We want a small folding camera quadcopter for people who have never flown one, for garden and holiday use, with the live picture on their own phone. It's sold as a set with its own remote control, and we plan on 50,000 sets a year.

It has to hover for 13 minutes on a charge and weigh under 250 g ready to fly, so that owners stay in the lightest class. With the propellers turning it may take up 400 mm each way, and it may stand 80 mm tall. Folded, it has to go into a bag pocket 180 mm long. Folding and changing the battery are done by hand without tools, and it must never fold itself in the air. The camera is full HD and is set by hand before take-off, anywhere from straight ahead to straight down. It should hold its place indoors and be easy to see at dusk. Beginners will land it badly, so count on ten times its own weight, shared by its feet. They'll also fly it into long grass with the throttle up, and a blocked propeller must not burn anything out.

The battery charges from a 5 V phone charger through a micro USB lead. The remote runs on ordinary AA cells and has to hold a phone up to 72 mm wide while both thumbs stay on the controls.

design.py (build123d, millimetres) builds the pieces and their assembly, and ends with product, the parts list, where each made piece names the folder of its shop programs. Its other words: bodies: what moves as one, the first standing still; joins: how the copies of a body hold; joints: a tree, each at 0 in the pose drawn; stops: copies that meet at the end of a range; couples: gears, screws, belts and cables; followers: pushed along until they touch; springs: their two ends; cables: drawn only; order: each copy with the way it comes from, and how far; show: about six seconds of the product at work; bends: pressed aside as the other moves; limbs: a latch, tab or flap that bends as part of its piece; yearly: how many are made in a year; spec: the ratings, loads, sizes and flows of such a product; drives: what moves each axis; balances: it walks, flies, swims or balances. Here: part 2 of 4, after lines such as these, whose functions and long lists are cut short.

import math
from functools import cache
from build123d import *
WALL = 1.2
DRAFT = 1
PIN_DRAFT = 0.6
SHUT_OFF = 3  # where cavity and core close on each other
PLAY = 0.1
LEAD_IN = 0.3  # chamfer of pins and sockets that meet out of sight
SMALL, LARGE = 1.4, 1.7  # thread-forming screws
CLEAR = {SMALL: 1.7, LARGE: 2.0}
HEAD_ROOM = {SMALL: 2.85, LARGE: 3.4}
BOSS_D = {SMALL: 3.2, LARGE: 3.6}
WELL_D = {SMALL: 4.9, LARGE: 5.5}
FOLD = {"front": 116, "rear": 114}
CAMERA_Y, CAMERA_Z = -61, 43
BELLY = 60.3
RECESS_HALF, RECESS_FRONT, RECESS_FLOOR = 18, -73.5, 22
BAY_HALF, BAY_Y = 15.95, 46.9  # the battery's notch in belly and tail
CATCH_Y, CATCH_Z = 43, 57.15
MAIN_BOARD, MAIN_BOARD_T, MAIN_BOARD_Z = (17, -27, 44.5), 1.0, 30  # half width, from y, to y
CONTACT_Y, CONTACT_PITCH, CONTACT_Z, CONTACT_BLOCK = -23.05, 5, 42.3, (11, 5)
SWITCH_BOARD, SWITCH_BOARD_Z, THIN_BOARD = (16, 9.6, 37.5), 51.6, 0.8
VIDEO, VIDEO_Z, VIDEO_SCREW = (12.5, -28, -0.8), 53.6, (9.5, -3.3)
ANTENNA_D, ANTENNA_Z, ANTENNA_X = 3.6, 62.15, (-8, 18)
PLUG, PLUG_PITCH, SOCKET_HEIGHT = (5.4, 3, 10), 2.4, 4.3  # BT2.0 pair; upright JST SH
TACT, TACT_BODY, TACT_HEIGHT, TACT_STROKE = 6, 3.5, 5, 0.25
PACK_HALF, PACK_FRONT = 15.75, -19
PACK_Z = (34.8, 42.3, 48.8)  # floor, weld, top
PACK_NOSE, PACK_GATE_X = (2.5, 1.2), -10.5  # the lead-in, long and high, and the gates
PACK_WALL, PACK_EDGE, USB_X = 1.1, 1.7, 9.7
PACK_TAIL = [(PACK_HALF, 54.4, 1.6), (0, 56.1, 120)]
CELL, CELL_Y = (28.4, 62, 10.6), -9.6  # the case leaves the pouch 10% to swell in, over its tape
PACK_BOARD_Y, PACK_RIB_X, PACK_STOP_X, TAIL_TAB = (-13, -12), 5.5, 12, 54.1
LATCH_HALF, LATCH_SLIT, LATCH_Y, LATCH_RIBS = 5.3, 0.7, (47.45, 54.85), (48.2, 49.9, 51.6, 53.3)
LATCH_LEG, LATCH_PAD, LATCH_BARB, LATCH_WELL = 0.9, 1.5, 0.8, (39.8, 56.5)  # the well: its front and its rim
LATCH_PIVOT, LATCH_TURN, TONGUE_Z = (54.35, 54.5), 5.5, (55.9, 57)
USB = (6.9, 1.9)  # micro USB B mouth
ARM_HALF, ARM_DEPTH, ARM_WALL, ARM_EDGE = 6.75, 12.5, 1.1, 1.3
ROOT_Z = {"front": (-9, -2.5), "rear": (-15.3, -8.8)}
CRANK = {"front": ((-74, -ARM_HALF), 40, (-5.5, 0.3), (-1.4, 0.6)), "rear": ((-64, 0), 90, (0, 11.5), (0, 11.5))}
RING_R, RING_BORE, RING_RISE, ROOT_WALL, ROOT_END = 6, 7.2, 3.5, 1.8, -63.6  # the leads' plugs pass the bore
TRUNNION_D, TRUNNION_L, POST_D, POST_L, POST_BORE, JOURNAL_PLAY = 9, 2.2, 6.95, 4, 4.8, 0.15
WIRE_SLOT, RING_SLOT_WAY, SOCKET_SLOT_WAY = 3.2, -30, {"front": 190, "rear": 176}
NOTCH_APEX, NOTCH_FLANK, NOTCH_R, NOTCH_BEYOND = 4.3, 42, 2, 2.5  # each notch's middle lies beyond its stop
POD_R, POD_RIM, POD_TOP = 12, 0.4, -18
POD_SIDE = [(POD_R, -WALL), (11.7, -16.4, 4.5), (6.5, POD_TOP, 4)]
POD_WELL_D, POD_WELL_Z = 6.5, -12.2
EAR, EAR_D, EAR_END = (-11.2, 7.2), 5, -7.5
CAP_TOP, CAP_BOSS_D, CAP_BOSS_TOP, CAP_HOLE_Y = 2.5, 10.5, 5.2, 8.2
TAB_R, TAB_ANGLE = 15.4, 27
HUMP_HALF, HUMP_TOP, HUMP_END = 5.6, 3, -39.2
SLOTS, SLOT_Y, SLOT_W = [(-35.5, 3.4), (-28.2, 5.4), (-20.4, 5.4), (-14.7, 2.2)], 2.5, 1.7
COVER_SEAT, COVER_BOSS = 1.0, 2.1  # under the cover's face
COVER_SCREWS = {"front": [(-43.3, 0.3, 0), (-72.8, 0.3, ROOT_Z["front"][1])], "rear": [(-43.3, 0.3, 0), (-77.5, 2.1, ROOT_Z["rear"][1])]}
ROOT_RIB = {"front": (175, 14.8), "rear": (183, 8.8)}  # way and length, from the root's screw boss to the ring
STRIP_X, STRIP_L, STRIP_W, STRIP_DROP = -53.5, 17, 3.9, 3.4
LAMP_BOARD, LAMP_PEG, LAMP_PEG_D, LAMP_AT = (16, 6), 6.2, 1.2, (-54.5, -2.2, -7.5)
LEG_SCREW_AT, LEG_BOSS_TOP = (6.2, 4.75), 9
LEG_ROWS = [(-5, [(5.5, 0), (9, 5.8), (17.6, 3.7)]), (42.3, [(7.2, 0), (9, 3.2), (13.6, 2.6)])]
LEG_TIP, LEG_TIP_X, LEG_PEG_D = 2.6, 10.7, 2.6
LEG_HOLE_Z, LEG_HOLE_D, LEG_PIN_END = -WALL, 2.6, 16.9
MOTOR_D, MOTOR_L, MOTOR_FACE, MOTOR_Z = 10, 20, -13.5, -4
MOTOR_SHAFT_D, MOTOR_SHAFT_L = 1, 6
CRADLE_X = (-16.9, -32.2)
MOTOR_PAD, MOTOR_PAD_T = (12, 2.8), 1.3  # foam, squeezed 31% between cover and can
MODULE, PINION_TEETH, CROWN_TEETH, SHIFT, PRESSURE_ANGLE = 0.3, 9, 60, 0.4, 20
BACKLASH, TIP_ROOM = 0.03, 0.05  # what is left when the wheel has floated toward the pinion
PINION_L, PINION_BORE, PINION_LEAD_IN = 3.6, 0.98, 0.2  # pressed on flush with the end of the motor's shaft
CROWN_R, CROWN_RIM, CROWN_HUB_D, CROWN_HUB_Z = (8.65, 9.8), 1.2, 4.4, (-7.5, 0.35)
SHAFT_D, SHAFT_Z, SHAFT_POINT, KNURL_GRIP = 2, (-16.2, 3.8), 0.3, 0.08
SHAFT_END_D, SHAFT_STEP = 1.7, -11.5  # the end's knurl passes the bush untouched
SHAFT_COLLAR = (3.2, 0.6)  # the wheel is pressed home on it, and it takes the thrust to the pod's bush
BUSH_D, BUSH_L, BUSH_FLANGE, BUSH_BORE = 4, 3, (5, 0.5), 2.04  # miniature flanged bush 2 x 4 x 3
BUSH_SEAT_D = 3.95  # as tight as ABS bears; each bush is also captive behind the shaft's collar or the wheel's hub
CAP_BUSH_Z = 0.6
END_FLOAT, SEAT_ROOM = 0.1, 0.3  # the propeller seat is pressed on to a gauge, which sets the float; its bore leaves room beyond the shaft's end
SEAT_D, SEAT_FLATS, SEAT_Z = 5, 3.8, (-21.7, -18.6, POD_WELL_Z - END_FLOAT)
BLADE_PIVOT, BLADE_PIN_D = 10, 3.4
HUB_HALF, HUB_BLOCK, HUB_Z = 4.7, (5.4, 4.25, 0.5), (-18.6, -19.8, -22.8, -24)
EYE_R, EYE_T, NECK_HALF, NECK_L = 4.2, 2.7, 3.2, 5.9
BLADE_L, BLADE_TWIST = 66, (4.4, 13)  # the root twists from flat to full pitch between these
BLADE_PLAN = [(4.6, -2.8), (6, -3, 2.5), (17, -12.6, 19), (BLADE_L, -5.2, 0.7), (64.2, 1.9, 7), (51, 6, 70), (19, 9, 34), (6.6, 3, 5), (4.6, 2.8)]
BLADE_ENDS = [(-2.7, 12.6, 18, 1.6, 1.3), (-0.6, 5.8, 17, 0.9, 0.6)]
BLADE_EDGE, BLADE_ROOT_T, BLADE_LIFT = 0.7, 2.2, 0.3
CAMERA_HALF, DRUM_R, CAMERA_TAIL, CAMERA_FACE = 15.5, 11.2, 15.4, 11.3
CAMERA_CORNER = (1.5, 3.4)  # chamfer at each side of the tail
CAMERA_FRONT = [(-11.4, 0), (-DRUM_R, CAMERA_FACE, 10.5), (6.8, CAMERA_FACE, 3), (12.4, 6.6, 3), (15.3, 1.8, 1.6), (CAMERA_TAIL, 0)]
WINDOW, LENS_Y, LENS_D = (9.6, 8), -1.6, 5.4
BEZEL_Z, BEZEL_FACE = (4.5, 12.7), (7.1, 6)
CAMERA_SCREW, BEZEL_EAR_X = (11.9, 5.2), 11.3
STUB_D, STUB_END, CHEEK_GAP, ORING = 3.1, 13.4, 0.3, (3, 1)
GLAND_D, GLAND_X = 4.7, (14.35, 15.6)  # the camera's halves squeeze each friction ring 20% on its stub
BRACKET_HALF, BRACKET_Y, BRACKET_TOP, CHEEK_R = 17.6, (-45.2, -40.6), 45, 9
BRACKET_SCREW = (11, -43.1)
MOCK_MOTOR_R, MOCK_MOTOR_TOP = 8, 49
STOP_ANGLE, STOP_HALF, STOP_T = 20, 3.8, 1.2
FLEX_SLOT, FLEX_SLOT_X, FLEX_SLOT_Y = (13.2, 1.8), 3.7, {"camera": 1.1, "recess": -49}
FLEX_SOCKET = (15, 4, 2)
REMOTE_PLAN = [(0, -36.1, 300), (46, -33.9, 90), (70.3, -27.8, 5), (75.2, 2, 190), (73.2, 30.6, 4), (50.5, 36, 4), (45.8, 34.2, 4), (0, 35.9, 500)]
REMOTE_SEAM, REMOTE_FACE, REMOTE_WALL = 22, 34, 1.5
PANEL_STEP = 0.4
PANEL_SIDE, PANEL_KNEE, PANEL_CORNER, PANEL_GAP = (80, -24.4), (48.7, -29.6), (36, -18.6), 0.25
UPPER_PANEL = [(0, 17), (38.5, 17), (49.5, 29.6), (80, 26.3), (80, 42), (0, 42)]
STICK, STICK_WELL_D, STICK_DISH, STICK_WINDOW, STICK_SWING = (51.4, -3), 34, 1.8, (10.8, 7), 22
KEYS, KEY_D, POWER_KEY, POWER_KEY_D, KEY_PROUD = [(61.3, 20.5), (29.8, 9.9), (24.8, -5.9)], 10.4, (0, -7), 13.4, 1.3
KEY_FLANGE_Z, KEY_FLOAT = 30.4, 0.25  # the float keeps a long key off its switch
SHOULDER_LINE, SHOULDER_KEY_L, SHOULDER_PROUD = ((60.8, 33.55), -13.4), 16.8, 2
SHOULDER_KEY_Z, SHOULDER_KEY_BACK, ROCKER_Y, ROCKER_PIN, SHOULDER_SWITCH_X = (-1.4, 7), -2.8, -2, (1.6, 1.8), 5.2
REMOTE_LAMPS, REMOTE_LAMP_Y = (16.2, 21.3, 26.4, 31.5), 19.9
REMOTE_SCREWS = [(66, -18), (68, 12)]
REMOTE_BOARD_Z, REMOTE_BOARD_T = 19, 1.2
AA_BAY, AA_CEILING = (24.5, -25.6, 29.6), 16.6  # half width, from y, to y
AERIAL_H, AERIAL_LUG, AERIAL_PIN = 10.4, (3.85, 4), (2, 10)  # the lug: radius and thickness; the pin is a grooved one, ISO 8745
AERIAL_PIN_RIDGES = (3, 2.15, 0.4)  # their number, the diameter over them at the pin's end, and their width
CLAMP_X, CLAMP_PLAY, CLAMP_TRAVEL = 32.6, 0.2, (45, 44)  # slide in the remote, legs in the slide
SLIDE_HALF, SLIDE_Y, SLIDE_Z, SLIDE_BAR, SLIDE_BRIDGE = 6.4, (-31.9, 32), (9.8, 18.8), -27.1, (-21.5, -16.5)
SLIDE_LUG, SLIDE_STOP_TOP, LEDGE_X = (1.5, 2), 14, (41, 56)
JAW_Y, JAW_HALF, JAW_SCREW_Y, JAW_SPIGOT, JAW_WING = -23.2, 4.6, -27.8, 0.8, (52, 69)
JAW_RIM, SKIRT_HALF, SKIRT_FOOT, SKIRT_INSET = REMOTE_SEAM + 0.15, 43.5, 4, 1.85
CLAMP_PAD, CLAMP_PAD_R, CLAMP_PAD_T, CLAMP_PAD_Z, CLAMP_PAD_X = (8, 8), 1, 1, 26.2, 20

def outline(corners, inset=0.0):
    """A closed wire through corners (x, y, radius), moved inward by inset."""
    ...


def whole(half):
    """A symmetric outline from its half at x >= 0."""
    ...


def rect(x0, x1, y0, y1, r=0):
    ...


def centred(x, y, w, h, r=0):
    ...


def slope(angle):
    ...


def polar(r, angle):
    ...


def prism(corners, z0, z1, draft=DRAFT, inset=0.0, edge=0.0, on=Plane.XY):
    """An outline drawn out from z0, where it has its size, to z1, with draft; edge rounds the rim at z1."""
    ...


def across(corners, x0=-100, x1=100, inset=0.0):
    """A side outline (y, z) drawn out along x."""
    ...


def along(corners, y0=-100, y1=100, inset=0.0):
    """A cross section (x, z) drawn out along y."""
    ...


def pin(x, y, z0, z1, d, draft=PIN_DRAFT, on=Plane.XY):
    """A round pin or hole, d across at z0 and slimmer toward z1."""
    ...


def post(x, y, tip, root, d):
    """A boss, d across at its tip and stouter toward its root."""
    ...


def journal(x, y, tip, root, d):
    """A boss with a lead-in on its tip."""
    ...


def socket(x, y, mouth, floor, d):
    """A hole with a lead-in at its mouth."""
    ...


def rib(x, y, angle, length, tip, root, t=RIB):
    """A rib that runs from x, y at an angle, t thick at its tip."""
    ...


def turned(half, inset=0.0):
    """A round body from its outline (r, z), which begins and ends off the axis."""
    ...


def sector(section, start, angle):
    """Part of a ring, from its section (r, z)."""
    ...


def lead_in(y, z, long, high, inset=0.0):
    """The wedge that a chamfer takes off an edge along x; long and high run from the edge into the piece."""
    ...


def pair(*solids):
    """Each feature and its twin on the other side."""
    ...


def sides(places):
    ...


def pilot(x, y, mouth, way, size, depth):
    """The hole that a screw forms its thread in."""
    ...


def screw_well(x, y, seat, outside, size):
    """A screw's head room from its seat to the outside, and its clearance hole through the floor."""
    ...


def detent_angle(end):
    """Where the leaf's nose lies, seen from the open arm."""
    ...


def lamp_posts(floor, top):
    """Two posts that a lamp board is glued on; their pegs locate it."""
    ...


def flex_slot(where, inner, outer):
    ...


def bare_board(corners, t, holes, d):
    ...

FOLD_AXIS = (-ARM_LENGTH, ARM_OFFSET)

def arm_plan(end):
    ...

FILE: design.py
def cranked(end, face, inset):
    """All that lies on the arm's side of its top (face 0) or of its cover (face 1), moved in by inset."""
    (x, y), angle, *ramps = CRANK[end]
    level, root, far = (-ARM_DEPTH, 0)[face], ROOT_Z[end][face], (60, -60)[face]
    side = [(-160, level), (ramps[face][0], level, 2 if face == 0 else 0), (ramps[face][1], root, 2 if face == 0 else 0), (100, root), (100, far), (-160, far)]
    return Location((x, y, 0), (0, 0, angle)) * across(side, -160, 160, inset)


def beam(end, plan, inset):
    return (prism(plan, 3, -20, inset=inset - (3 + WALL) * slope(DRAFT)) & cranked(end, 0, inset)).solids()[0]


@cache
def arm_body(end, inset=0.0):
    """Beam, ring and pod of an arm; with inset, the room inside them."""
    top, seam = ROOT_Z[end][0], ROOT_Z[end][1] - WALL
    plan = arm_plan(end)
    if inset:
        bar = beam(end, [(-10.4, -ARM_HALF), (MOTOR_FACE + PLAY + ARM_WALL, -3.2), (MOTOR_FACE + PLAY + ARM_WALL, 3.2), (-10.4, ARM_HALF), *plan[2:]], inset)
        # the walls are thicker from the crank to the ring
        bar = (bar & prism(rect(ROOT_END, 0, -20, 20), -21, 4, -PIN_DRAFT)) + (beam(end, plan, inset + ROOT_WALL - ARM_WALL) & prism(rect(-100, ROOT_END + 1, -20, 20), 4, -21, 0))
        bar -= post(*FOLD_AXIS, seam, top, 2 * RING_R)
    else:  # its ends are rounded inside pod and ring
        bar = beam(end, [corner if len(corner) > 2 else (*corner, 2.2) for corner in plan], 0)
        tops = [f for f in bar.faces() if f.normal_at().Z < -0.5]
        bar = bar.fillet(ARM_EDGE, [e for f in tops for e in f.edges() if sum(e in g.edges() for g in tops) == 1])
        bar += pin(*FOLD_AXIS, seam, top, 2 * RING_R)
    return bar + turned([(POD_R + 0.08, 3), *POD_SIDE[1:]], inset)


def ring_room(end):
    """The ring's bore, and the slot that the leads are laid in."""
    top, rim = ROOT_Z[end][0], ROOT_Z[end][1] + RING_RISE
    slot = prism(rect(0, RING_R + 0.5, -WIRE_SLOT / 2, WIRE_SLOT / 2), rim, top + ROOT_WALL, PIN_DRAFT)
    return [pin(*FOLD_AXIS, rim, top - TRUNNION_L, RING_BORE), Location((*FOLD_AXIS, 0), (0, 0, RING_SLOT_WAY)) * slot]


def detent_notches(end):
    """Open and folded; drafted both ways from the seam."""
    top, face = ROOT_Z[end]
    half = (RING_R + 1 - NOTCH_APEX) / slope(NOTCH_FLANK)
    vee = [(RING_R + 1, -half), (RING_R + 1, half), (NOTCH_APEX, 0, NOTCH_R)]
    notch = prism(vee, face - WALL, top - 0.01, -PIN_DRAFT) + prism(vee, face - WALL, face + RING_RISE, -PIN_DRAFT)
    return [Location((*FOLD_AXIS, 0), (0, 0, detent_angle(end) + turn)) * notch for turn in (NOTCH_BEYOND, -FOLD[end] - NOTCH_BEYOND)]


def slot_cutters(mouth, floor):
    return [prism(centred(x, y, length + 0.2, SLOT_W + 0.2, SLOT_W / 2), mouth, floor, SHUT_OFF) for x, length in SLOTS for y in (-SLOT_Y, SLOT_Y)]


def motor_bed(d):
    return pin(0, MOTOR_Z, MOTOR_FACE - MOTOR_L - PLAY, MOTOR_FACE + PLAY, d, 0, on=Plane.YZ)


def arm(end):
    top, seam = ROOT_Z[end][0], ROOT_Z[end][1] - WALL
    floor, flange = -ARM_DEPTH + ARM_WALL / 2, POD_BUSH_Z - BUSH_FLANGE[1]
    with BuildPart() as part:
        add(arm_body(end) & cranked(end, 1, WALL))
        add(pin(0, 0, -WALL, POD_RIM, 2 * POD_R, 0))
        for y in (-EAR[1], EAR[1]):
            add(Pos(EAR[0], y) * turned([(EAR_D / 2 - 0.2, POD_RIM), (EAR_D / 2 - 0.2, -WALL), (EAR_D / 2 - 0.4, EAR_END + 1.3), (EAR_D / 2 - 0.8, EAR_END + 0.5), (EAR_D / 2 - 1.6, EAR_END)]))
        if end == "front":  # a pin in the leg's hole ties leg and cap down on the outer side
            fin = rect(POD_R - 1, LEG_PIN_END - 1.1, -1.3, 1.3)
            add([prism(fin, LEG_HOLE_Z, POD_RIM - PLAY), prism(fin, LEG_HOLE_Z, LEG_ROWS[0][0] + 0.4), pin(0, LEG_HOLE_Z, POD_R, LEG_PIN_END, LEG_HOLE_D - 3 * PLAY, 0, on=Plane.YZ)])
        add(arm_body(end, ARM_WALL), mode=Mode.SUBTRACT)
        # the ring rises past the cover to its post, and has a trunnion at its other end
        add([pin(*FOLD_AXIS, seam, seam + WALL + RING_RISE, 2 * RING_R), journal(*FOLD_AXIS, top - TRUNNION_L, top, TRUNNION_D - 0.04)])
        # well and seat of the pod's bush
        add(turned([(POD_WELL_D / 2 + 1.3, POD_TOP + 0.5), (POD_WELL_D / 2 + 1.1, POD_WELL_Z + 1.1), (BUSH_D / 2 + 1.15, POD_WELL_Z + 1.1), (BUSH_D / 2 + 1.1, flange)]))
        add([post(0, 0, POD_WELL_Z, POD_TOP - 1, POD_WELL_D), pin(0, 0, flange, flange - BUSH_L + 0.5, BUSH_SEAT_D, 0), pin(0, 0, flange, POD_WELL_Z, SHAFT_D + 0.8, 0)], mode=Mode.SUBTRACT)
        # motor cradle, end stop, screw bosses and lamp posts
        add([rib(x, -ARM_HALF + 0.8, 90, 2 * ARM_HALF - 1.6, MOTOR_Z - 0.2, floor) - motor_bed(MOTOR_D) for x in CRADLE_X])
        add(rib(MOTOR_FACE - MOTOR_L - 0.2, 0, 180, 2.4, MOTOR_Z - 2.6, floor, 1.2))
        add([post(x, y, z - COVER_BOSS, (floor if z == 0 else top + ARM_WALL / 2), BOSS_D[SMALL]) for x, y, z in COVER_SCREWS[end]])
        add(rib(*COVER_SCREWS[end][1][:2], *ROOT_RIB[end], ROOT_Z[end][1] - COVER_BOSS - PLAY, top + ARM_WALL / 2, 1.4))
        add([Pos(*LAMP_AT[:2]) * p for p in lamp_posts(floor, LAMP_AT[2])])
        add([pilot(x, y, z - COVER_BOSS, -1, SMALL, 3.4) for x, y, z in COVER_SCREWS[end]] + [pilot(EAR[0], y, POD_RIM, -1, SMALL, 4) for y in (-EAR[1], EAR[1])], mode=Mode.SUBTRACT)
        # pinion's gate, wire way, detent notches, strip's notch and cooling slots
        add(prism(rect(MOTOR_FACE, -10, -2.4, 2.4), MOTOR_Z - 2.4, POD_RIM + 1, -DRAFT), mode=Mode.SUBTRACT)
        add([*ring_room(end), *detent_notches(end)], mode=Mode.SUBTRACT)
        add(prism(centred(STRIP_X, -ARM_HALF, STRIP_L + 0.2, 3), -STRIP_DROP - 0.05, 0, 0), mode=Mode.SUBTRACT)
        add(slot_cutters(-ARM_DEPTH - 1, -ARM_DEPTH + ARM_WALL + 0.05), mode=Mode.SUBTRACT)
        add([sector(rect(8, 9.3, POD_TOP - 1, POD_TOP + 4), turn, 42) for turn in range(24, 360, 90)], mode=Mode.SUBTRACT)
    return part.part


def hump(inset):
    """The cover's hood over the motor."""
    section = whole([(HUMP_HALF + 0.2, -3), (HUMP_HALF - 0.3, HUMP_TOP, 3.4)])
    side = [(HUMP_END - 1.3, -3), (HUMP_END + 1.4, HUMP_TOP + 1), (MOTOR_FACE + PLAY + ARM_WALL if inset else -10, HUMP_TOP + 1), (MOTOR_FACE + 0.25 + ARM_WALL if inset else -10, -3)]
    return across(section, inset=inset) & along(side, inset=inset)


def cover(end):
    band = cranked(end, 1, 0) - cranked(end, 1, WALL)
    with BuildPart() as part:
        add((prism(arm_plan(end), 1, -12, 0, 0.15) - pin(*FOLD_AXIS, 1, -12, 2 * RING_R + 0.3, 0)) & band)
        add(hump(0) & prism(rect(-50, 0, -9, 9), -WALL, 5, 0))
        add([post(0, 0, -3, 5, 2 * POD_R + 0.1), *(post(EAR[0], y, -3, 5, EAR_D + 0.1) for y in (-EAR[1], EAR[1]))], mode=Mode.SUBTRACT)
        # tongue under the pod cap and screw wells
        add(prism(rect(-12.6, -10.2, -2.2, 2.2), -WALL, POD_RIM - 0.05, 0))
        add([pin(x, y, z - WALL / 2, z - COVER_BOSS, WELL_D[SMALL], 0) for x, y, z in COVER_SCREWS[end]])
        add(hump(ARM_WALL), mode=Mode.SUBTRACT)
        add([(rib(x, -5, 90, 10, -0.4, HUMP_TOP) & hump(0.3)) - motor_bed(MOTOR_D - 0.04) for x in CRADLE_X])
        add([hole for x, y, z in COVER_SCREWS[end] for hole in screw_well(x, y, z - COVER_SEAT, z + 0.5, SMALL)], mode=Mode.SUBTRACT)
        add([prism(centred(STRIP_X, -ARM_HALF, STRIP_L + 0.2, 2 * STRIP_W + 0.2), -2, 1, 0), *slot_cutters(HUMP_TOP + 1, 0.6)], mode=Mode.SUBTRACT)
        add(pin(-61.3, 1.2, 0.1, -0.25, 2.8, 62), mode=Mode.SUBTRACT)
    return part.part


def mirrored(piece):
    with BuildPart() as part:
        add(piece.mirror(Plane.XZ))
    return part.part


make_front_right_arm = cache(lambda: arm("front"))
make_rear_left_arm = cache(lambda: arm("rear"))
make_front_right_cover = cache(lambda: cover("front"))
make_rear_left_cover = cache(lambda: cover("rear"))


def make_front_left_arm():
    return mirrored(make_front_right_arm())


def make_rear_right_arm():
    return mirrored(make_rear_left_arm())


def make_front_left_cover():
    return mirrored(make_front_right_cover())


def make_rear_right_cover():
    return mirrored(make_rear_left_cover())


def make_motor_pad():
    with BuildPart() as part:
        with BuildSketch():
            Rectangle(*MOTOR_PAD)
        extrude(amount=MOTOR_PAD_T)
    return part.part


def make_arm_strip():
    """Wraps the arm's edge; its flanges lie behind wall and cover."""
    with BuildPart() as part:
        add(across([(-ARM_HALF, -STRIP_DROP), (-ARM_HALF + ARM_WALL + 0.1, -STRIP_DROP), (-ARM_HALF + ARM_WALL + 0.1, -WALL - 0.05), (-ARM_HALF + STRIP_W, -WALL - 0.05),
                    (-ARM_HALF + STRIP_W, 0), (-ARM_HALF + 0.05, 0, 0.4), (-ARM_HALF, -WALL - 0.05)], -STRIP_L / 2, STRIP_L / 2))
        add(prism(rect(-STRIP_L / 2 - 1, STRIP_L / 2 + 1, -ARM_HALF + ARM_WALL + 0.1, -ARM_HALF + STRIP_W + 0.3), -WALL - 0.05, -WALL - 1.1, 0))
    return part.part


def pod_cap(end):
    under, flange = CAP_TOP - 1.3, CAP_BUSH_Z + BUSH_FLANGE[1]
    spigot = POD_R - ARM_WALL - PLAY
    with BuildPart() as part:
        add(turned([(POD_R, POD_RIM), (POD_R - 0.04, CAP_TOP, 0.7), (CAP_BOSS_D / 2 + 0.1, CAP_TOP), (CAP_BOSS_D / 2 - 0.1, CAP_BOSS_TOP, 0.8)]))
        add([pin(EAR[0], y, POD_RIM, CAP_TOP, EAR_D, DRAFT) for y in (-EAR[1], EAR[1])])
        if end == "rear":
            add(sector([(POD_R - 1, POD_RIM), (TAB_R, POD_RIM), (TAB_R, CAP_TOP - 0.4, 0.6), (POD_R - 1, CAP_TOP - 0.4)], -TAB_ANGLE, 2 * TAB_ANGLE))
        add(pin(0, 0, POD_RIM, POD_RIM - 1, 2 * spigot, 0) - prism(rect(-13, -9, -2.7, 2.7), POD_RIM, POD_RIM - 2, 0))
        add(turned([(spigot - 1, -1), (spigot - 1.05, under), (CAP_BOSS_D / 2 - 1.05, under), (CAP_BOSS_D / 2 - 1.15, CAP_BOSS_TOP - WALL)]), mode=Mode.SUBTRACT)
        add(post(0, 0, flange, CAP_BOSS_TOP - 1, BUSH_D + 2))
        if end == "front":
            add([post(LEG_SCREW_AT[0], y, -3, CAP_TOP - 1, BOSS_D[SMALL]) + rib(LEG_SCREW_AT[0], y, math.degrees(math.atan2(y, LEG_SCREW_AT[0])), 2.4, -0.5, CAP_TOP - 1, 2.6)
                 for y in (-LEG_SCREW_AT[1], LEG_SCREW_AT[1])])
            add([pilot(LEG_SCREW_AT[0], y, CAP_TOP, -1, SMALL, 6) for y in (-LEG_SCREW_AT[1], LEG_SCREW_AT[1])], mode=Mode.SUBTRACT)
        add([pin(0, 0, flange, CAP_BUSH_Z + BUSH_L + 0.1, BUSH_SEAT_D, 0), pin(0, 0, flange, CAP_BOSS_TOP, 3, 0)], mode=Mode.SUBTRACT)
        add([hole for y in (-EAR[1], EAR[1]) for hole in screw_well(EAR[0], y, POD_RIM + 1.1, CAP_TOP + 1, SMALL)], mode=Mode.SUBTRACT)
        add([*(pin(0, y, 0, CAP_TOP + 1, 1.7, 0) for y in (-CAP_HOLE_Y, CAP_HOLE_Y)), pin(-9.6, 0, CAP_TOP + 0.1, CAP_TOP - 0.25, 2.6, 62)], mode=Mode.SUBTRACT)
    return part.part


def make_front_pod_cap():
    return pod_cap("front")


def make_rear_pod_cap():
    return pod_cap("rear")


def leg_section(corners):
    inner, side, outer = corners
    return [(*inner, 1.4), (side[0], -side[1], 1.6), (outer[0], -outer[1], 1.7), (*outer, 1.7), (*side, 1.6)]


def leg_body(inset):
    (z0, base), (z1, tip) = LEG_ROWS
    return Solid.make_loft([Pos(0, 0, z0 - inset) * outline(leg_section(base), inset), Pos(0, 0, z1 - inset) * outline(leg_section(tip), inset)], ruled=True)


def make_leg():
    x, y = LEG_SCREW_AT
    with BuildPart() as part:
        add(leg_body(0))
        add([pin(x, side, CAP_TOP, LEG_BOSS_TOP, EAR_D + 0.1) + rib(x, side, -math.copysign(34, side), 3.2, LEG_BOSS_TOP, CAP_TOP, 3.4) for side in (-y, y)])
        add(pin(LEG_TIP_X, 0, LEG_ROWS[1][0], LEG_ROWS[1][0] + 1.5, LEG_PEG_D, 0))
        add([leg_body(ARM_WALL), post(0, 0, CAP_TOP, -6, 2 * POD_R + 0.3)], mode=Mode.SUBTRACT)
        add([h for side in (-y, y) for h in (post(x, side, LEG_BOSS_TOP - 1.3, LEG_BOSS_TOP + 3, HEAD_ROOM[SMALL]), pin(x, side, CAP_TOP, LEG_BOSS_TOP, CLEAR[SMALL], 0))], mode=Mode.SUBTRACT)
        add(pin(0, LEG_HOLE_Z, 15, 19, LEG_HOLE_D, 0, on=Plane.YZ), mode=Mode.SUBTRACT)
    return part.part


def make_leg_tip():
    z, corners = LEG_ROWS[1]
    with BuildPart() as part:
        add(prism(leg_section(corners), z, z + LEG_TIP, 3, -0.15, edge=0.9))
        add(pin(LEG_TIP_X, 0, z, z + 1.5, LEG_PEG_D + PLAY, 0), mode=Mode.SUBTRACT)
    return part.part


# ================================================================ rotor drive
def involute(angle):
    return math.tan(angle) - angle


PITCH_R = MODULE * PINION_TEETH / 2
BASE_R = PITCH_R * math.cos(math.radians(PRESSURE_ANGLE))
PINION_TIP_R, PINION_ROOT_R = PITCH_R + (1 + SHIFT) * MODULE, PITCH_R + (SHIFT - 1.25) * MODULE
RATIO = CROWN_TEETH / PINION_TEETH
CROWN_TIP, CROWN_ROOT = (MOTOR_Z - r - END_FLOAT - TIP_ROOM for r in (PINION_ROOT_R, PINION_TIP_R))
POD_BUSH_Z = CROWN_HUB_Z[0] - SHAFT_COLLAR[1]
WHEEL_BORE, SEAT_BORE = SHAFT_D - KNURL_GRIP, SHAFT_END_D - KNURL_GRIP


def half_tooth(r):
    """Half the angle that a pinion tooth takes at radius r."""
    at_pitch = MODULE * (math.pi / 2 + 2 * SHIFT * slope(PRESSURE_ANGLE)) / (2 * PITCH_R)
    return at_pitch + involute(math.radians(PRESSURE_ANGLE)) - involute(math.acos(min(BASE_R / r, 1)))


def make_pinion():
    radii = [BASE_R + (PINION_TIP_R - BASE_R) * k / 4 for k in range(5)]
    pitch = 360 / PINION_TEETH
    with BuildPart() as part:
        with BuildSketch():
            with BuildLine():
                for k in range(PINION_TEETH):
                    rising, falling = ([polar(r, k * pitch + way * math.degrees(half_tooth(r))) for r in radii] for way in (-1, 1))
                    foot = math.degrees(half_tooth(BASE_R))
                    Line(polar(PINION_ROOT_R, k * pitch - foot), rising[0])
                    Spline(rising)
                    ThreePointArc(rising[-1], polar(PINION_TIP_R, k * pitch), falling[-1])
                    Spline(falling)
                    Line(falling[0], polar(PINION_ROOT_R, k * pitch + foot))
                    ThreePointArc(*(polar(PINION_ROOT_R, k * pitch + a) for a in (foot, pitch / 2, pitch - foot)))
            make_face()
            Circle(PINION_BORE / 2, mode=Mode.SUBTRACT)
        extrude(amount=PINION_L)
        add(pin(0, 0, 0, PINION_LEAD_IN + 0.1, PINION_BORE + 2 * PINION_LEAD_IN, 45), mode=Mode.SUBTRACT)
    return part.part


def crown_tooth_section(r):
    """At each radius the crown wheel's tooth is the rack that fits the pinion there, set back by the end float."""
    rolling = r / RATIO
    thick = 2 * rolling * (math.pi / PINION_TEETH - half_tooth(rolling)) - BACKLASH
    half = lambda z: thick / 2 + (MOTOR_Z - END_FLOAT - z - rolling) * math.tan(math.acos(BASE_R / rolling))
    return Plane.YZ.offset(r) * outline(whole([(half(CROWN_ROOT), CROWN_ROOT), (half(CROWN_TIP), CROWN_TIP)]))


def make_crown_wheel():
    inner, outer = CROWN_R
    back = CROWN_ROOT - CROWN_RIM
    tooth = Solid.make_loft([crown_tooth_section(r) for r in (inner, (inner + outer) / 2, outer)], ruled=True)
    with BuildPart() as part:
        with BuildSketch(Plane.XZ):
            Polygon((WHEEL_BORE / 2, CROWN_HUB_Z[0]), (CROWN_HUB_D / 2, CROWN_HUB_Z[0]), (CROWN_HUB_D / 2, back), (outer + 0.1, back), (outer + 0.1, CROWN_ROOT), (inner - 0.3, CROWN_ROOT), (inner - 0.5, back + 0.95),
                    (CROWN_HUB_D / 2, back + 0.95), (CROWN_HUB_D / 2 - 0.1, CROWN_HUB_Z[1]), (WHEEL_BORE / 2 + 0.3, CROWN_HUB_Z[1]), (WHEEL_BORE / 2, CROWN_HUB_Z[1] - 0.3), align=None)
        revolve(axis=Axis.Z)
        add([Rot(0, 0, (k + 0.5) * 360 / CROWN_TEETH) * tooth for k in range(CROWN_TEETH)])
        with PolarLocations(5.3, 5):
            Hole(1.6)
    return part.part


def shaft_profile():
    (low, high), r, end_r, collar_r = SHAFT_Z, SHAFT_D / 2, SHAFT_END_D / 2, SHAFT_COLLAR[0] / 2
    return [(0, low), (end_r - SHAFT_POINT, low), (end_r, low + SHAFT_POINT), (end_r, SHAFT_STEP - 0.3), (r, SHAFT_STEP), (r, POD_BUSH_Z), (collar_r, POD_BUSH_Z), (collar_r, CROWN_HUB_Z[0]), (r, CROWN_HUB_Z[0]),
            (r, high - SHAFT_POINT), (r - SHAFT_POINT, high), (0, high)]


def make_rotor_shaft():
    with BuildPart() as part:
        with BuildSketch(Plane.XZ):
            Polygon(*shaft_profile(), align=None)
        revolve(axis=Axis.Z)
    return part.part


def flatted(d, flats, z0, z1):
    return pin(0, 0, z0, z1, d, 0) & prism(centred(0, 0, 2 * d, flats), z0, z1, 0)


def make_propeller_seat():
    tip, shoulder, foot = SEAT_Z
    with BuildPart() as part:
        add([pin(0, 0, shoulder, foot, SEAT_D, DRAFT), flatted(SEAT_D - 0.6, SEAT_FLATS - 0.6, tip + 0.1, shoulder)])
        add([pin(0, 0, foot, SHAFT_Z[0] - SEAT_ROOM, SEAT_BORE, 0), pin(0, 0, foot, foot - 0.3, SEAT_BORE + 0.6, 45), pilot(0, 0, tip, 1, LARGE, 4.3)], mode=Mode.SUBTRACT)
    return part.part

# ================================================================ propeller
def hub_plan():
    return centred(0, 0, 2 * (BLADE_PIVOT + HUB_HALF), 2 * HUB_HALF, HUB_HALF - 0.05)


def make_hub():
    base, lower, upper, _ = HUB_Z
    with BuildPart() as part:
        add(prism(hub_plan(), base, lower, 0))
        add(prism(centred(0, 0, 2 * HUB_BLOCK[0], 2 * HUB_BLOCK[1], HUB_BLOCK[2]), lower, upper, 0))
        add(pair(pin(BLADE_PIVOT, 0, lower, upper, BLADE_PIN_D, 0)))
        add([flatted(SEAT_D - 0.5, SEAT_FLATS - 0.5, SEAT_Z[0] + 0.1, base), pin(0, 0, base, upper, CLEAR[LARGE], 0), *pair(pilot(BLADE_PIVOT, 0, upper, 1, SMALL, 5))], mode=Mode.SUBTRACT)
    return part.part


def make_hub_plate():
    upper, top = HUB_Z[2:]
    with BuildPart() as part:
        add(prism(hub_plan(), upper, top, 0, edge=0.4))
        add([pin(x, 0, top, top - 0.7, d, 6) - pin(x, 0, top, top - 1, HEAD_ROOM[size] + 0.1, -6) for x, d, size in ((-BLADE_PIVOT, 5.6, SMALL), (0, 6, LARGE), (BLADE_PIVOT, 5.6, SMALL))])
        add([pin(0, 0, upper, top, CLEAR[LARGE], 0), *pair(pin(BLADE_PIVOT, 0, upper, top, CLEAR[SMALL], 0))], mode=Mode.SUBTRACT)
    return part.part


def blade_row(r):
    """Leading edge, middle and trailing edge of the camber line at r, each with the thickness there; the thrust is toward -z."""
    middle, half, pitch, thick, camber = (a + (b - a) * r / BLADE_L for a, b in zip(*BLADE_ENDS))
    run = min(max((r - BLADE_TWIST[0]) / (BLADE_TWIST[1] - BLADE_TWIST[0]), 0), 1)
    twist = run * run * (3 - 2 * run)
    rise = half * slope(pitch)
    spots = [(middle + half, -rise, BLADE_EDGE), (middle, -camber, thick), (middle - half, rise, BLADE_EDGE)]
    return [(Vector(r, y, twist * (z - BLADE_LIFT)), BLADE_ROOT_T + twist * (t - BLADE_ROOT_T)) for y, z, t in spots]


def blade_sheet(low, high):
    """The twisted sheet between two surfaces, each given as its height over the camber line for a thickness."""
    sections = []
    for r in range(3, BLADE_L + 4, 3):
        under, over = ([point + Vector(0, 0, side(t)) for point, t in blade_row(r)] for side in (low, high))
        sections.append(Wire([Edge.make_spline(under, parameters=[0, 0.5, 1]), Edge.make_line(under[2], over[2]), Edge.make_spline(over[::-1], parameters=[0, 0.5, 1]), Edge.make_line(over[0], under[0])]))
    return Solid.make_loft(sections)


@cache
def make_blade_a():
    with BuildPart() as part:
        with BuildSketch():
            Circle(EYE_R)
            with Locations((NECK_L / 2, 0)):
                Rectangle(NECK_L, 2 * NECK_HALF)
        extrude(amount=EYE_T / 2, both=True, taper=SHUT_OFF)
        Hole(BLADE_PIN_D / 2 + PLAY)
        add(blade_sheet(lambda t: -t / 2, lambda t: t / 2) & prism(BLADE_PLAN, -8, 8, 0))
    return part.part


def make_blade_b():
    return mirrored(make_blade_a())


def blade_swing():
    """How far from radial a blade turns before its neck meets the hub's block."""
    x, y = BLADE_PIVOT - HUB_BLOCK[0] + HUB_BLOCK[2], HUB_BLOCK[1] - HUB_BLOCK[2]
    return 180 - math.degrees(math.asin((NECK_HALF + HUB_BLOCK[2]) / math.hypot(x, y)) + math.atan2(y, x))


# ================================================================ camera
TAIL_ANGLE = math.degrees(math.acos(DRUM_R / (CAMERA_TAIL + 1)))
STOP_Y, STOP_Z = polar(DRUM_R / math.cos(math.radians(TAIL_ANGLE - STOP_ANGLE)), -STOP_ANGLE)  # where the tail lands on the bracket's ledge


def camera_body(way, inset):
    """The front (1) or back (-1) of the camera's drum; with inset, the room in it."""
    back = [(-11.4, 0), (-DRUM_R, -DRUM_R, DRUM_R - 0.2), (DRUM_R * slope(45 - TAIL_ANGLE / 2), -DRUM_R, DRUM_R - 0.2), (CAMERA_TAIL - 0.03, -1.03 / slope(TAIL_ANGLE)), (CAMERA_TAIL, 0)]
    side = CAMERA_FRONT if way > 0 else back
    side = [*side, (CAMERA_TAIL + 0.1, -way * 4), (-11.5, -way * 4)]
    plan = whole([(CAMERA_HALF, -20), (CAMERA_HALF, CAMERA_TAIL - CAMERA_CORNER[1]), (CAMERA_HALF - 3 * CAMERA_CORNER[0], CAMERA_TAIL + 2 * CAMERA_CORNER[1])])
    return across(side, inset=inset) & prism(plan, -way * inset, way * 14, inset=inset)


def stub_seats():
    return pair(pin(0, 0, STUB_END - 0.3, 20, STUB_D + 2 * PLAY, 0, on=Plane.YZ) + pin(0, 0, GLAND_X[0], 20, GLAND_D, 0, on=Plane.YZ))


def stub_bearing(root):
    return prism(rect(STUB_END, CAMERA_HALF, -3, 3), 0, root, -PIN_DRAFT)


def camera_window():
    """Its lower lip is cut back square."""
    return [prism(centred(0, LENS_Y, 2 * WINDOW[0], 2 * WINDOW[1], 0.8), 2, 14, -PIN_DRAFT), prism(centred(0, LENS_Y - WINDOW[1], 2 * WINDOW[0], 4), BEZEL_Z[0] - 0.3, 14, -PIN_DRAFT)]


def make_camera_front():
    ear_top = BEZEL_Z[0] + 1.1
    inside = [post(*CAMERA_SCREW, 0, CAMERA_FACE, BOSS_D[LARGE]), rib(*CAMERA_SCREW, 0, 3, 0.2, CAMERA_FACE, 3), rib(BEZEL_EAR_X - 1, LENS_Y, 0, 4.6, ear_top, CAMERA_FACE), stub_bearing(CAMERA_FACE)]
    with BuildPart() as part:
        add(camera_body(1, 0))
        add(camera_body(1, WALL), mode=Mode.SUBTRACT)
        add([solid & camera_body(1, WALL / 2) for solid in pair(*inside)])
        add([*camera_window(), *stub_seats()], mode=Mode.SUBTRACT)
        add(pair(pilot(*CAMERA_SCREW, 0, 1, LARGE, 5.5)), mode=Mode.SUBTRACT)
    return part.part


def make_camera_back():
    flank = STOP_Z - STOP_T
    inside = [post(*CAMERA_SCREW, 0, -DRUM_R, WELL_D[LARGE]), rib(*CAMERA_SCREW, 0, 3, -0.2, -DRUM_R, 4.6), post(BEZEL_EAR_X, LENS_Y, BEZEL_Z[0], -DRUM_R, 2), stub_bearing(-DRUM_R)]
    with BuildPart() as part:
        add(camera_body(-1, 0))
        add(prism(rect(-STOP_HALF, STOP_HALF, flank - 1.5, flank), -STOP_Y - 1.1, -8, -PIN_DRAFT))
        add(camera_body(-1, WALL), mode=Mode.SUBTRACT)
        add([solid & (camera_body(-1, WALL / 2) + prism(centred(0, 0, 26, 10), 0, 6, 0)) for solid in pair(*inside)])
        add([*pair(*screw_well(*CAMERA_SCREW, -WALL, -DRUM_R - 1, LARGE)), *stub_seats(), flex_slot("camera", -8.6, -DRUM_R - 1)], mode=Mode.SUBTRACT)
    return part.part


def bezel_body(inset):
    z0, z1 = BEZEL_Z
    rows = [(z0 - inset, WINDOW[0] - 0.2, WINDOW[1] - 0.2), (z0 + 3.4, WINDOW[0] - 0.3, WINDOW[1] - 0.3), (z1 - inset, *BEZEL_FACE)]
    return Solid.make_loft([Pos(0, 0, z) * outline(centred(0, LENS_Y, 2 * w, 2 * h, 1.4), inset * 1.1) for z, w, h in rows], ruled=True)


def make_camera_bezel():
    z0, z1 = BEZEL_Z
    with BuildPart() as part:
        add(bezel_body(0))
        add(prism(centred(0, LENS_Y, 2 * BEZEL_EAR_X + 3, 5, 1), z0, z0 + 1.1, 0))
        add(bezel_body(WALL), mode=Mode.SUBTRACT)
        add([prism(whole([(5, -5, 0.6), (6.3, 0, 16), (5, 5, 0.6)]), z1 - 0.15, z1 + 1, 0).moved(Pos(0, LENS_Y)), pin(0, LENS_Y, z1 - 2, z1, LENS_D + 0.1, 0)], mode=Mode.SUBTRACT)
    return part.part


def make_gimbal_bracket():
    """Parted at the height of the stubs, with draft both ways."""
    front, back = BRACKET_Y
    inner = CAMERA_HALF + CHEEK_GAP
    cheek = [(CAMERA_Y - 3.3, CAMERA_Z - 3, 2.7), (-52, CAMERA_Z - 3.5), (front + 1, CAMERA_Z - 9), (back - 0.2, CAMERA_Z - 9), (back - 0.05, CAMERA_Z), (back - 0.2, BRACKET_TOP - 0.3), (-54, CAMERA_Z + 4, 6), (CAMERA_Y - 3.3, CAMERA_Z + 3, 2.7)]
    lens = [(inner, CAMERA_Z), (inner + 0.14, CAMERA_Z - 10), (BRACKET_HALF - 0.14, CAMERA_Z - 10), (BRACKET_HALF, CAMERA_Z), (BRACKET_HALF - 0.14, CAMERA_Z + 10), (inner + 0.14, CAMERA_Z + 10)]
    x, y = BRACKET_SCREW
    with BuildPart() as part:
        add(prism(rect(-inner - 0.6, inner + 0.6, front, back), CAMERA_Z, BRACKET_TOP, edge=0.5))
        add(prism(rect(-inner - 0.6, inner + 0.6, back - 1.5, back), CAMERA_Z, RECESS_FLOOR, PIN_DRAFT))
        add(pin(0, MOCK_MOTOR_TOP - MOCK_MOTOR_R, -front, -back, 2 * MOCK_MOTOR_R, 0, on=Plane.XZ) & prism(rect(-9, 9, front + 0.1, back - 0.1), CAMERA_Z + 1, MOCK_MOTOR_TOP + 1, 2))
        add(pair((across(cheek) + pin(CAMERA_Y, CAMERA_Z, 0, 20, 2 * CHEEK_R, 0, on=Plane.YZ)) & along(lens), *(pin(CAMERA_Y, CAMERA_Z, x0, inner + 0.5, d, 0, on=Plane.YZ) for x0, d in ((STUB_END, STUB_D), (GLAND_X[1], GLAND_D - 0.3)))))
        add(pair(prism(rect(x - 1.6, x + 1.6, y - 1.6, back - 0.4, 0.8), RECESS_FLOOR, CAMERA_Z, -PIN_DRAFT)))
        add(prism(rect(-4, 4, front + WALL + 0.1, back - 1.5), CAMERA_Z, CAMERA_Z + 3.4), mode=Mode.SUBTRACT)
        # the ledge that stops the tilt at both ends
        add([prism(rect(-STOP_HALF, STOP_HALF, CAMERA_Y + STOP_Y, front + WALL), CAMERA_Z + STOP_Z, CAMERA_Z + STOP_Z - STOP_T, 0),
             across([(front - 0.1, CAMERA_Z + STOP_Z), (front + WALL, CAMERA_Z + STOP_Z), (front + WALL + 0.1, CAMERA_Z), (front, CAMERA_Z)]) & along(whole([(STOP_HALF, CAMERA_Z + STOP_Z), (STOP_HALF + 0.1, CAMERA_Z)]))])
        add(pair(pilot(x, y, RECESS_FLOOR, 1, SMALL, 8)), mode=Mode.SUBTRACT)
    return part.part


# ================================================================ battery
def pack_plan(front):
    return whole([(PACK_HALF, front, 2.2), *PACK_TAIL])


def pack_body(way, inset):
    """The lid (1) with a tower to each side of the latch, or the tray (-1); with inset, the room in it."""
    floor, weld, top = PACK_Z
    face, (long, high) = top if way > 0 else floor, PACK_NOSE
    case = prism(pack_plan(PACK_FRONT), weld - way * inset, face - way * inset, inset=inset, edge=PACK_EDGE - inset) - lead_in(PACK_FRONT, face, long, -way * high, inset)
    if way < 0:
        return case
    tower = prism(pack_plan(BAY_Y + 0.2), weld + 1, BELLY - inset, 1.5, 1.15 * inset + 0.1, edge=0.5 * (not inset))
    return case + (tower - prism(centred(0, LATCH_Y[0], 2 * (LATCH_HALF + LATCH_SLIT), 30), top - inset, BELLY + 1, -PIN_DRAFT, -inset - 0.2) if inset else tower)


def pack_ports():
    """Mouths of the blade socket and of the micro USB socket, on the weld line."""
    weld = PACK_Z[1]
    return [prism(centred(x, PACK_FRONT, w, 4), weld - h / 2, weld + h / 2, 0) for x, w, h in ((0, 9.4, 4.4), (USB_X, USB[0] + 0.9, USB[1] + 1))]


def board_ribs(way):
    """Ahead of the protection board, in lid (1) or tray (-1): they hold it as the contact blades pull out."""
    tip, root = PACK_Z[1] + way * 2.4, PACK_Z[1 + way] - way * PACK_WALL / 2
    return pair(rib(PACK_RIB_X, PACK_BOARD_Y[0] - 1.5 * PLAY, -90, 2.8, tip, root))


def make_battery_tray():
    inner = PACK_HALF - PACK_WALL
    with BuildPart() as part:
        add(pack_body(-1, 0))
        add([pack_body(-1, PACK_WALL), *pack_ports()], mode=Mode.SUBTRACT)
        add(pair(*(prism(rect(inner - 1.1, inner + more, -16, CELL_Y - 0.5), PACK_Z[1] + high, PACK_Z[0] + 0.9, -PIN_DRAFT) for more, high in ((-PLAY, 1.2), (0.4, 0)))))
        add([prism(rect(-4, 4, TAIL_TAB - 1.1, TAIL_TAB + more), PACK_Z[1] + high, PACK_Z[0] + 0.9, -PIN_DRAFT) for more, high in ((0, 1.2), (0.7, 0))])
        # ribs behind the protection board take the push of the contact blades
        add([*pair(rib(PACK_RIB_X, PACK_BOARD_Y[1] + 1.5 * PLAY, 90, 1.8, PACK_Z[1] + 2, PACK_Z[0] + 0.5, 1.2)), *board_ribs(-1)])
        # stops on the side walls, behind the board's ends, take the push of the charging plug
        add(pair(rib(PACK_STOP_X, PACK_BOARD_Y[1] + 1.5 * PLAY + WALL / 2, 0, inner - 2 * PLAY - PACK_STOP_X, PACK_Z[1] + 1.2, PACK_Z[0] + 0.5, WALL)))
    return part.part


def latch_leg(z):
    """The y of the leg's inner face. It leans, so that the mould's halves can part along it."""
    return LATCH_Y[1] - LATCH_LEG - (z - PACK_Z[2]) * slope(SHUT_OFF)


def latch_well():
    """The shaft that the latch springs in; the core reaches the latch's underside through it."""
    half, (_, weld, roof) = LATCH_HALF + LATCH_SLIT, PACK_Z
    shaft = prism(rect(-half, half, LATCH_WELL[0], 60, 0.5), BELLY + 1, roof - 2 * PACK_WALL, -PIN_DRAFT)
    return shaft - across([(latch_leg(weld), weld), (62, weld), (62, roof), (latch_leg(roof), roof)])


def latch():
    """A ribbed pad on a sprung leg that rises from the lid's tail, with a tongue that reaches under the belly's catch."""
    (front, tail), (under, over), foot = LATCH_Y, TONGUE_Z, PACK_Z[2] - PACK_WALL
    ceiling, catch, barb = BELLY - LATCH_PAD, CATCH_Y - PLAY, CATCH_Z + LATCH_BARB
    ribs = [(y + dy, BELLY + dz) for y in reversed(LATCH_RIBS) for dy, dz in ((0.6, 0), (0.45, 0.6), (-0.45, 0.6), (-0.6, 0))]
    side = [(latch_leg(foot), foot), (tail + 0.12, foot), (tail, BELLY, 0.5), *ribs, (front, BELLY), (front - 0.05, over, 0.4), (catch, over), (catch, barb), (catch - 0.7, barb), (catch - 2.4, over - 0.2), (catch - 2.4, under),
            (front + WALL, under, 0.9), (front + WALL + 0.05, ceiling, 0.5), (latch_leg(ceiling), ceiling, 0.5)]
    return across(side) & along(whole([(LATCH_HALF - 0.15, foot - 1), (LATCH_HALF, BELLY + 1)]))


def make_battery_lid():
    (front, rim), half = LATCH_WELL, LATCH_HALF + LATCH_SLIT + PACK_WALL + 0.1
    with BuildPart() as part:
        add([pack_body(1, 0), prism(rect(-half, half, front - PACK_WALL - 0.1, BAY_Y + 1.2, 1.6), rim, PACK_Z[2] - 0.5, -PIN_DRAFT)])  # the well's wall
        add([pack_body(1, PACK_WALL), latch_well(), *pack_ports()], mode=Mode.SUBTRACT)
        add([latch(), *board_ribs(1)])
    return part.part


# ================================================================ bought units, to their outside sizes
def blocks(*boxes):
    """A unit made of boxes (x0, x1, y0, y1, z0, z1)."""
    with BuildPart() as part:
        add([prism(rect(*box[:4]), *box[4:], 0) for box in boxes])
    return part.part


def make_motor():
    with BuildPart() as part:
        Cylinder(MOTOR_D / 2, MOTOR_L, align=(Align.CENTER, Align.CENTER, Align.MAX))
        chamfer(part.edges().filter_by(GeomType.CIRCLE), 0.3)
        Hole(MOTOR_SHAFT_D / 2 + 0.02, MOTOR_L - 2)
    return part.part


def make_motor_shaft():
    with BuildPart() as part:
        add(pin(0, 0, 2.1 - MOTOR_L, MOTOR_SHAFT_L, MOTOR_SHAFT_D, 0))
    return part.part


def make_bush():
    with BuildPart() as part:
        add([pin(0, 0, 0, BUSH_FLANGE[1], BUSH_FLANGE[0], 0), pin(0, 0, 0, BUSH_L, BUSH_D, 0)])
        chamfer(part.edges().sort_by(Axis.Z)[-1], 0.3)
        Hole(BUSH_BORE / 2)
    return part.part


def make_antenna_pin():
    """The half that goes in last has tapered ridges, which bite into one cheek of the fork."""
    (d, length), (count, over, wide) = AERIAL_PIN, AERIAL_PIN_RIDGES
    with BuildPart() as part:
        add(pin(0, 0, 0, length, d, 0))
        chamfer(part.edges().filter_by(GeomType.CIRCLE), LEAD_IN)
        with BuildSketch(Plane.XZ):
            Polygon((0, length / 2), (d / 2, length / 2), (over / 2, length - LEAD_IN), (0, length - LEAD_IN), align=None)
        ridge = extrude(amount=wide / 2, both=True, mode=Mode.PRIVATE)
        with PolarLocations(0, count):
            add(ridge)
    return part.part


def make_friction_ring():
    with BuildPart() as part:
        Torus(sum(ORING) / 2, ORING[1] / 2)
    return part.part


def make_camera_module():
    face = BEZEL_Z[1] - WALL
    with BuildPart() as part:
        add([prism(centred(0, 0, 8.5, 8.5, 0.5), 2.5, 7.5, 0), pin(0, 0, 7.5, face, 7, 0), pin(0, 0, face, BEZEL_Z[1] - 0.3, LENS_D, 0)])
        add(pin(0, 0, BEZEL_Z[1] - 0.3, BEZEL_Z[1] - 0.8, 3.6, 62), mode=Mode.SUBTRACT)
    return part.part


def make_flow_camera():
    top = BELLY - WALL - SWITCH_BOARD_Z - THIN_BOARD
    with BuildPart() as part:
        add([prism(centred(0, 0, 8, 8, 0.5), 0, 3.5, 0), pin(0, 0, 3.5, top - 0.2, 5.5, 0), pin(0, 0, top - 0.2, top + 0.7, 3.3, 0)])
    return part.part


def make_video_module():
    with BuildPart() as part:
        add(bare_board(rect(-VIDEO[0], VIDEO[0], *VIDEO[1:], 1), THIN_BOARD, sides([VIDEO_SCREW]), CLEAR[SMALL]))
        add(prism(rect(-10, 10, VIDEO[1] + 4, -8, 0.5), THIN_BOARD, THIN_BOARD + 2.2, 0))
        add(prism(centred(FLEX_SLOT_X, VIDEO[1] + FLEX_SOCKET[1] / 2, *FLEX_SOCKET[:2]), 0, -FLEX_SOCKET[2], 0))
    return part.part


def make_video_antenna():
    with BuildPart() as part:
        add(pin(0, 0, *ANTENNA_X, ANTENNA_D, 0, on=Plane.YZ))
    return part.part


def make_contact_block():
    """Stands on the main board; its two blades enter the pack."""
    high, (w, deep) = CONTACT_Z - MAIN_BOARD_Z, CONTACT_BLOCK
    return blocks((-w / 2, w / 2, -deep / 2, deep / 2, 0, high + 2.5), *((x - 0.3, x + 0.3, deep / 2, 9, high - 1.4, high + 1.4) for x in (-CONTACT_PITCH / 2, CONTACT_PITCH / 2)))


def make_motor_plug():
    """Board socket with the motor's keyed plug in it."""
    w, deep, high = PLUG
    return blocks((-w / 2 - 0.3, w / 2 + 0.3, -deep / 2 - 0.3, deep / 2 + 0.3, 0, high / 2), (-w / 2, w / 2, -deep / 2, deep / 2, high / 2, high))


def make_cell():
    with BuildPart() as part:
        add(along(centred(0, CELL[2] / 2, CELL[0], CELL[2], 1.5), 0, CELL[1]))
    return part.part


def make_pack_board():
    """Protection board with its blade socket and micro USB socket."""
    floor, weld, _ = PACK_Z
    with BuildPart() as part:
        add(blocks((-13.3, 13.3, *PACK_BOARD_Y, floor + PACK_WALL, PACK_Z[2] - PACK_WALL - 0.3), (-4.5, 4.5, PACK_FRONT, PACK_BOARD_Y[0], weld - 2, weld + 2), (USB_X - 3.75, USB_X + 3.75, PACK_FRONT + 0.2, PACK_BOARD_Y[0], weld - 1.25, weld + 1.25)))
        add([prism(centred(x, PACK_FRONT, 0.6, 10.4), weld - 1.5, weld + 1.5, 0) for x in (-CONTACT_PITCH / 2, CONTACT_PITCH / 2)], mode=Mode.SUBTRACT)
        add(prism(centred(USB_X, PACK_FRONT, USB[0], 8), weld - USB[1] / 2, weld + USB[1] / 2, 0), mode=Mode.SUBTRACT)
    return part.part


def make_key_switch():
    with BuildPart() as part:
        Box(TACT, TACT, TACT_BODY, align=(Align.CENTER, Align.CENTER, Align.MIN))
        add(pin(0, 0, 2 - TACT_STROKE, TACT_BODY, 3.6, 0), mode=Mode.SUBTRACT)
    return part.part


def make_key_plunger():
    with BuildPart() as part:
        add(pin(0, 0, 2, TACT_HEIGHT, 3.5, 0))
    return part.part


# ================================================================ remote
BOARD_TOP = REMOTE_BOARD_Z + REMOTE_BOARD_T
FACE_KEYS = [*((x, y, KEY_D) for x, y in sides(KEYS)), (*POWER_KEY, POWER_KEY_D)]
ROCKER_TURN = round(math.degrees(math.atan(TACT_STROKE / (SHOULDER_SWITCH_X + 0.5))), 1)


def shoulder_places():
    """A frame for each shoulder key, on the seam, with y outward."""
    (x, y), angle = SHOULDER_LINE
    return [Location((side * x, y, REMOTE_SEAM), (0, 0, side * angle)) for side in (-1, 1)]


def side_switch_places():
    return [place * Pos(x, 0) for place in shoulder_places() for x in (-SHOULDER_SWITCH_X, SHOULDER_SWITCH_X)]


def shoulder_notches(way, reach=3):
    """The shoulder keys' openings in the front (1) or back (-1) shell."""
    floor = SHOULDER_KEY_Z[way > 0] + way * 0.15
    return [place * prism(rect(-SHOULDER_KEY_L / 2 - 0.25, SHOULDER_KEY_L / 2 + 0.25, -3, reach), floor, -way, -SHUT_OFF) for place in shoulder_places()]


def rocker_seats(way, root):
    """Bosses for the shoulder keys' trunnions in the front (1) or back (-1) shell, and their holes."""
    mouth, (d, long) = SHOULDER_KEY_Z[way > 0] + way * 0.15, ROCKER_PIN
    return zip(*((place * post(0, ROCKER_Y, mouth, root - REMOTE_SEAM, d + 2), place * socket(0, ROCKER_Y, mouth, mouth + way * (long + 0.4), d + 2 * PLAY)) for place in shoulder_places()))


def remote_skin(way, inset=0.0):
    """The outside of the front (1) or back (-1), with the clamp in its place."""
    draft, face = (3, REMOTE_FACE) if way > 0 else (2, 0)
    return prism(whole(REMOTE_PLAN), REMOTE_SEAM - way * inset, face - way * inset, draft, inset - inset * slope(draft), edge=2.8 - inset)


def jaw_room(grown):
    """What the clamp's jaw takes from the front: the lower edge, and a rebate for the panel."""
    knee, corner, under = Vector(PANEL_KNEE), Vector(PANEL_CORNER), REMOTE_FACE - REMOTE_WALL - PANEL_GAP
    edge = prism(whole([(PANEL_SIDE[0], -45), PANEL_SIDE, PANEL_KNEE]), REMOTE_SEAM - 2, REMOTE_FACE + 1, -DRAFT, 0.2 - grown)
    beyond = knee + (knee - corner) / 2
    return edge + prism(whole([(beyond.X, beyond.Y), (*PANEL_CORNER, 1.5)]), under - grown, REMOTE_FACE + 1, -DRAFT, -grown)


def jaw_pocket(grown, foot):
    """For the post of the jaw and its pad."""
    half = JAW_HALF + 0.5
    return prism(rect(CLAMP_X - half, CLAMP_X + half, -40, JAW_Y + CLAMP_PAD_T + 0.3, 0.6), foot, REMOTE_FACE + 1, -PIN_DRAFT, -grown)


@cache
def remote_front_body(inset=0.0):
    dish = turned([(12.6, REMOTE_FACE - STICK_DISH, 3), (STICK_WELL_D / 2, REMOTE_FACE - 0.3), (STICK_WELL_D / 2 + 0.6, REMOTE_FACE + 1)], -inset)
    return remote_skin(1, inset).cut(jaw_room(inset), *pair(Pos(*STICK) * dish, jaw_pocket(inset, SLIDE_Z[1])))


def make_remote_front():
    ceiling, wall = REMOTE_FACE - REMOTE_WALL, PANEL_KNEE[1]
    seats, bores = rocker_seats(1, REMOTE_FACE)
    with BuildPart() as part:
        add(remote_front_body())
        add(remote_front_body(REMOTE_WALL), mode=Mode.SUBTRACT)
        add(prism(whole(UPPER_PANEL[1:-1]), REMOTE_FACE - PANEL_STEP, REMOTE_FACE + 1, -30), mode=Mode.SUBTRACT)
        # key collars, screw bosses, trunnion seats and lips
        add([pin(x, y, KEY_FLANGE_Z + KEY_FLOAT, ceiling + 0.3, d + 2.3, 0) for x, y, d in FACE_KEYS])
        add([post(x, y, REMOTE_SEAM - 0.2, ceiling + 0.3, BOSS_D[LARGE]) for x, y in sides(REMOTE_SCREWS)])
        add([seat & remote_skin(1, 0.7) for seat in seats])
        add([pilot(x, y, REMOTE_SEAM - 0.2, 1, LARGE, 5.6) for x, y in sides(REMOTE_SCREWS)], mode=Mode.SUBTRACT)
        add(pair(rib(16, 34.75, -90, 2.5, REMOTE_SEAM + 0.1, ceiling + 0.3) & remote_front_body(0.7), rib(16, 33.8, -90, 1.5, REMOTE_SEAM - 1.5, REMOTE_SEAM + 0.2)))
        # a ledge for the phone lies inside the back's rim, and two shoes hold each arm of the clamp's slide down
        ledge = [(LEDGE_X[0], wall - 1.8), (LEDGE_X[1], wall - 1.8), (LEDGE_X[1], wall + 2.3), (PANEL_KNEE[0], wall + 1.1), (LEDGE_X[0], wall + 1.1)]
        add(pair(prism(ledge, REMOTE_SEAM, REMOTE_SEAM - WALL, 0) & skirt_room(CLAMP_PLAY)))
        add(pair(*(prism(centred(CLAMP_X + way * (SLIDE_HALF - WALL / 2), wall + 4.3, WALL, 8), REMOTE_SEAM, SLIDE_Z[1] + CLAMP_PLAY, 0) for way in (-1, 1))))
        add([pin(x, y, KEY_FLANGE_Z, REMOTE_FACE + 1, d + 0.3, PIN_DRAFT) for x, y, d in FACE_KEYS], mode=Mode.SUBTRACT)
        add(pair(prism(centred(*STICK, 2 * STICK_WINDOW[0], 2 * STICK_WINDOW[0], STICK_WINDOW[1]), REMOTE_FACE - STICK_DISH - REMOTE_WALL, REMOTE_FACE, -SHUT_OFF)), mode=Mode.SUBTRACT)
        add([*(pin(x, REMOTE_LAMP_Y, REMOTE_FACE, ceiling - 1, 1.6, SHUT_OFF) for x in REMOTE_LAMPS), *shoulder_notches(1), *bores], mode=Mode.SUBTRACT)
    return part.part


def skirt_room(more=0.0):
    """The room behind the jaw's apron and skirt, less more all round."""
    return prism(whole(REMOTE_PLAN), SKIRT_FOOT - 1, REMOTE_FACE - REMOTE_WALL, PIN_DRAFT, SKIRT_INSET + more, edge=0.75)


def skirt_notch(more, top):
    """Where the jaw's skirt stands in for the back's lower wall, grown by more."""
    return prism(rect(-SKIRT_HALF, SKIRT_HALF, -60, AA_BAY[1] - 3), SKIRT_FOOT - more, top, -SHUT_OFF, -more)
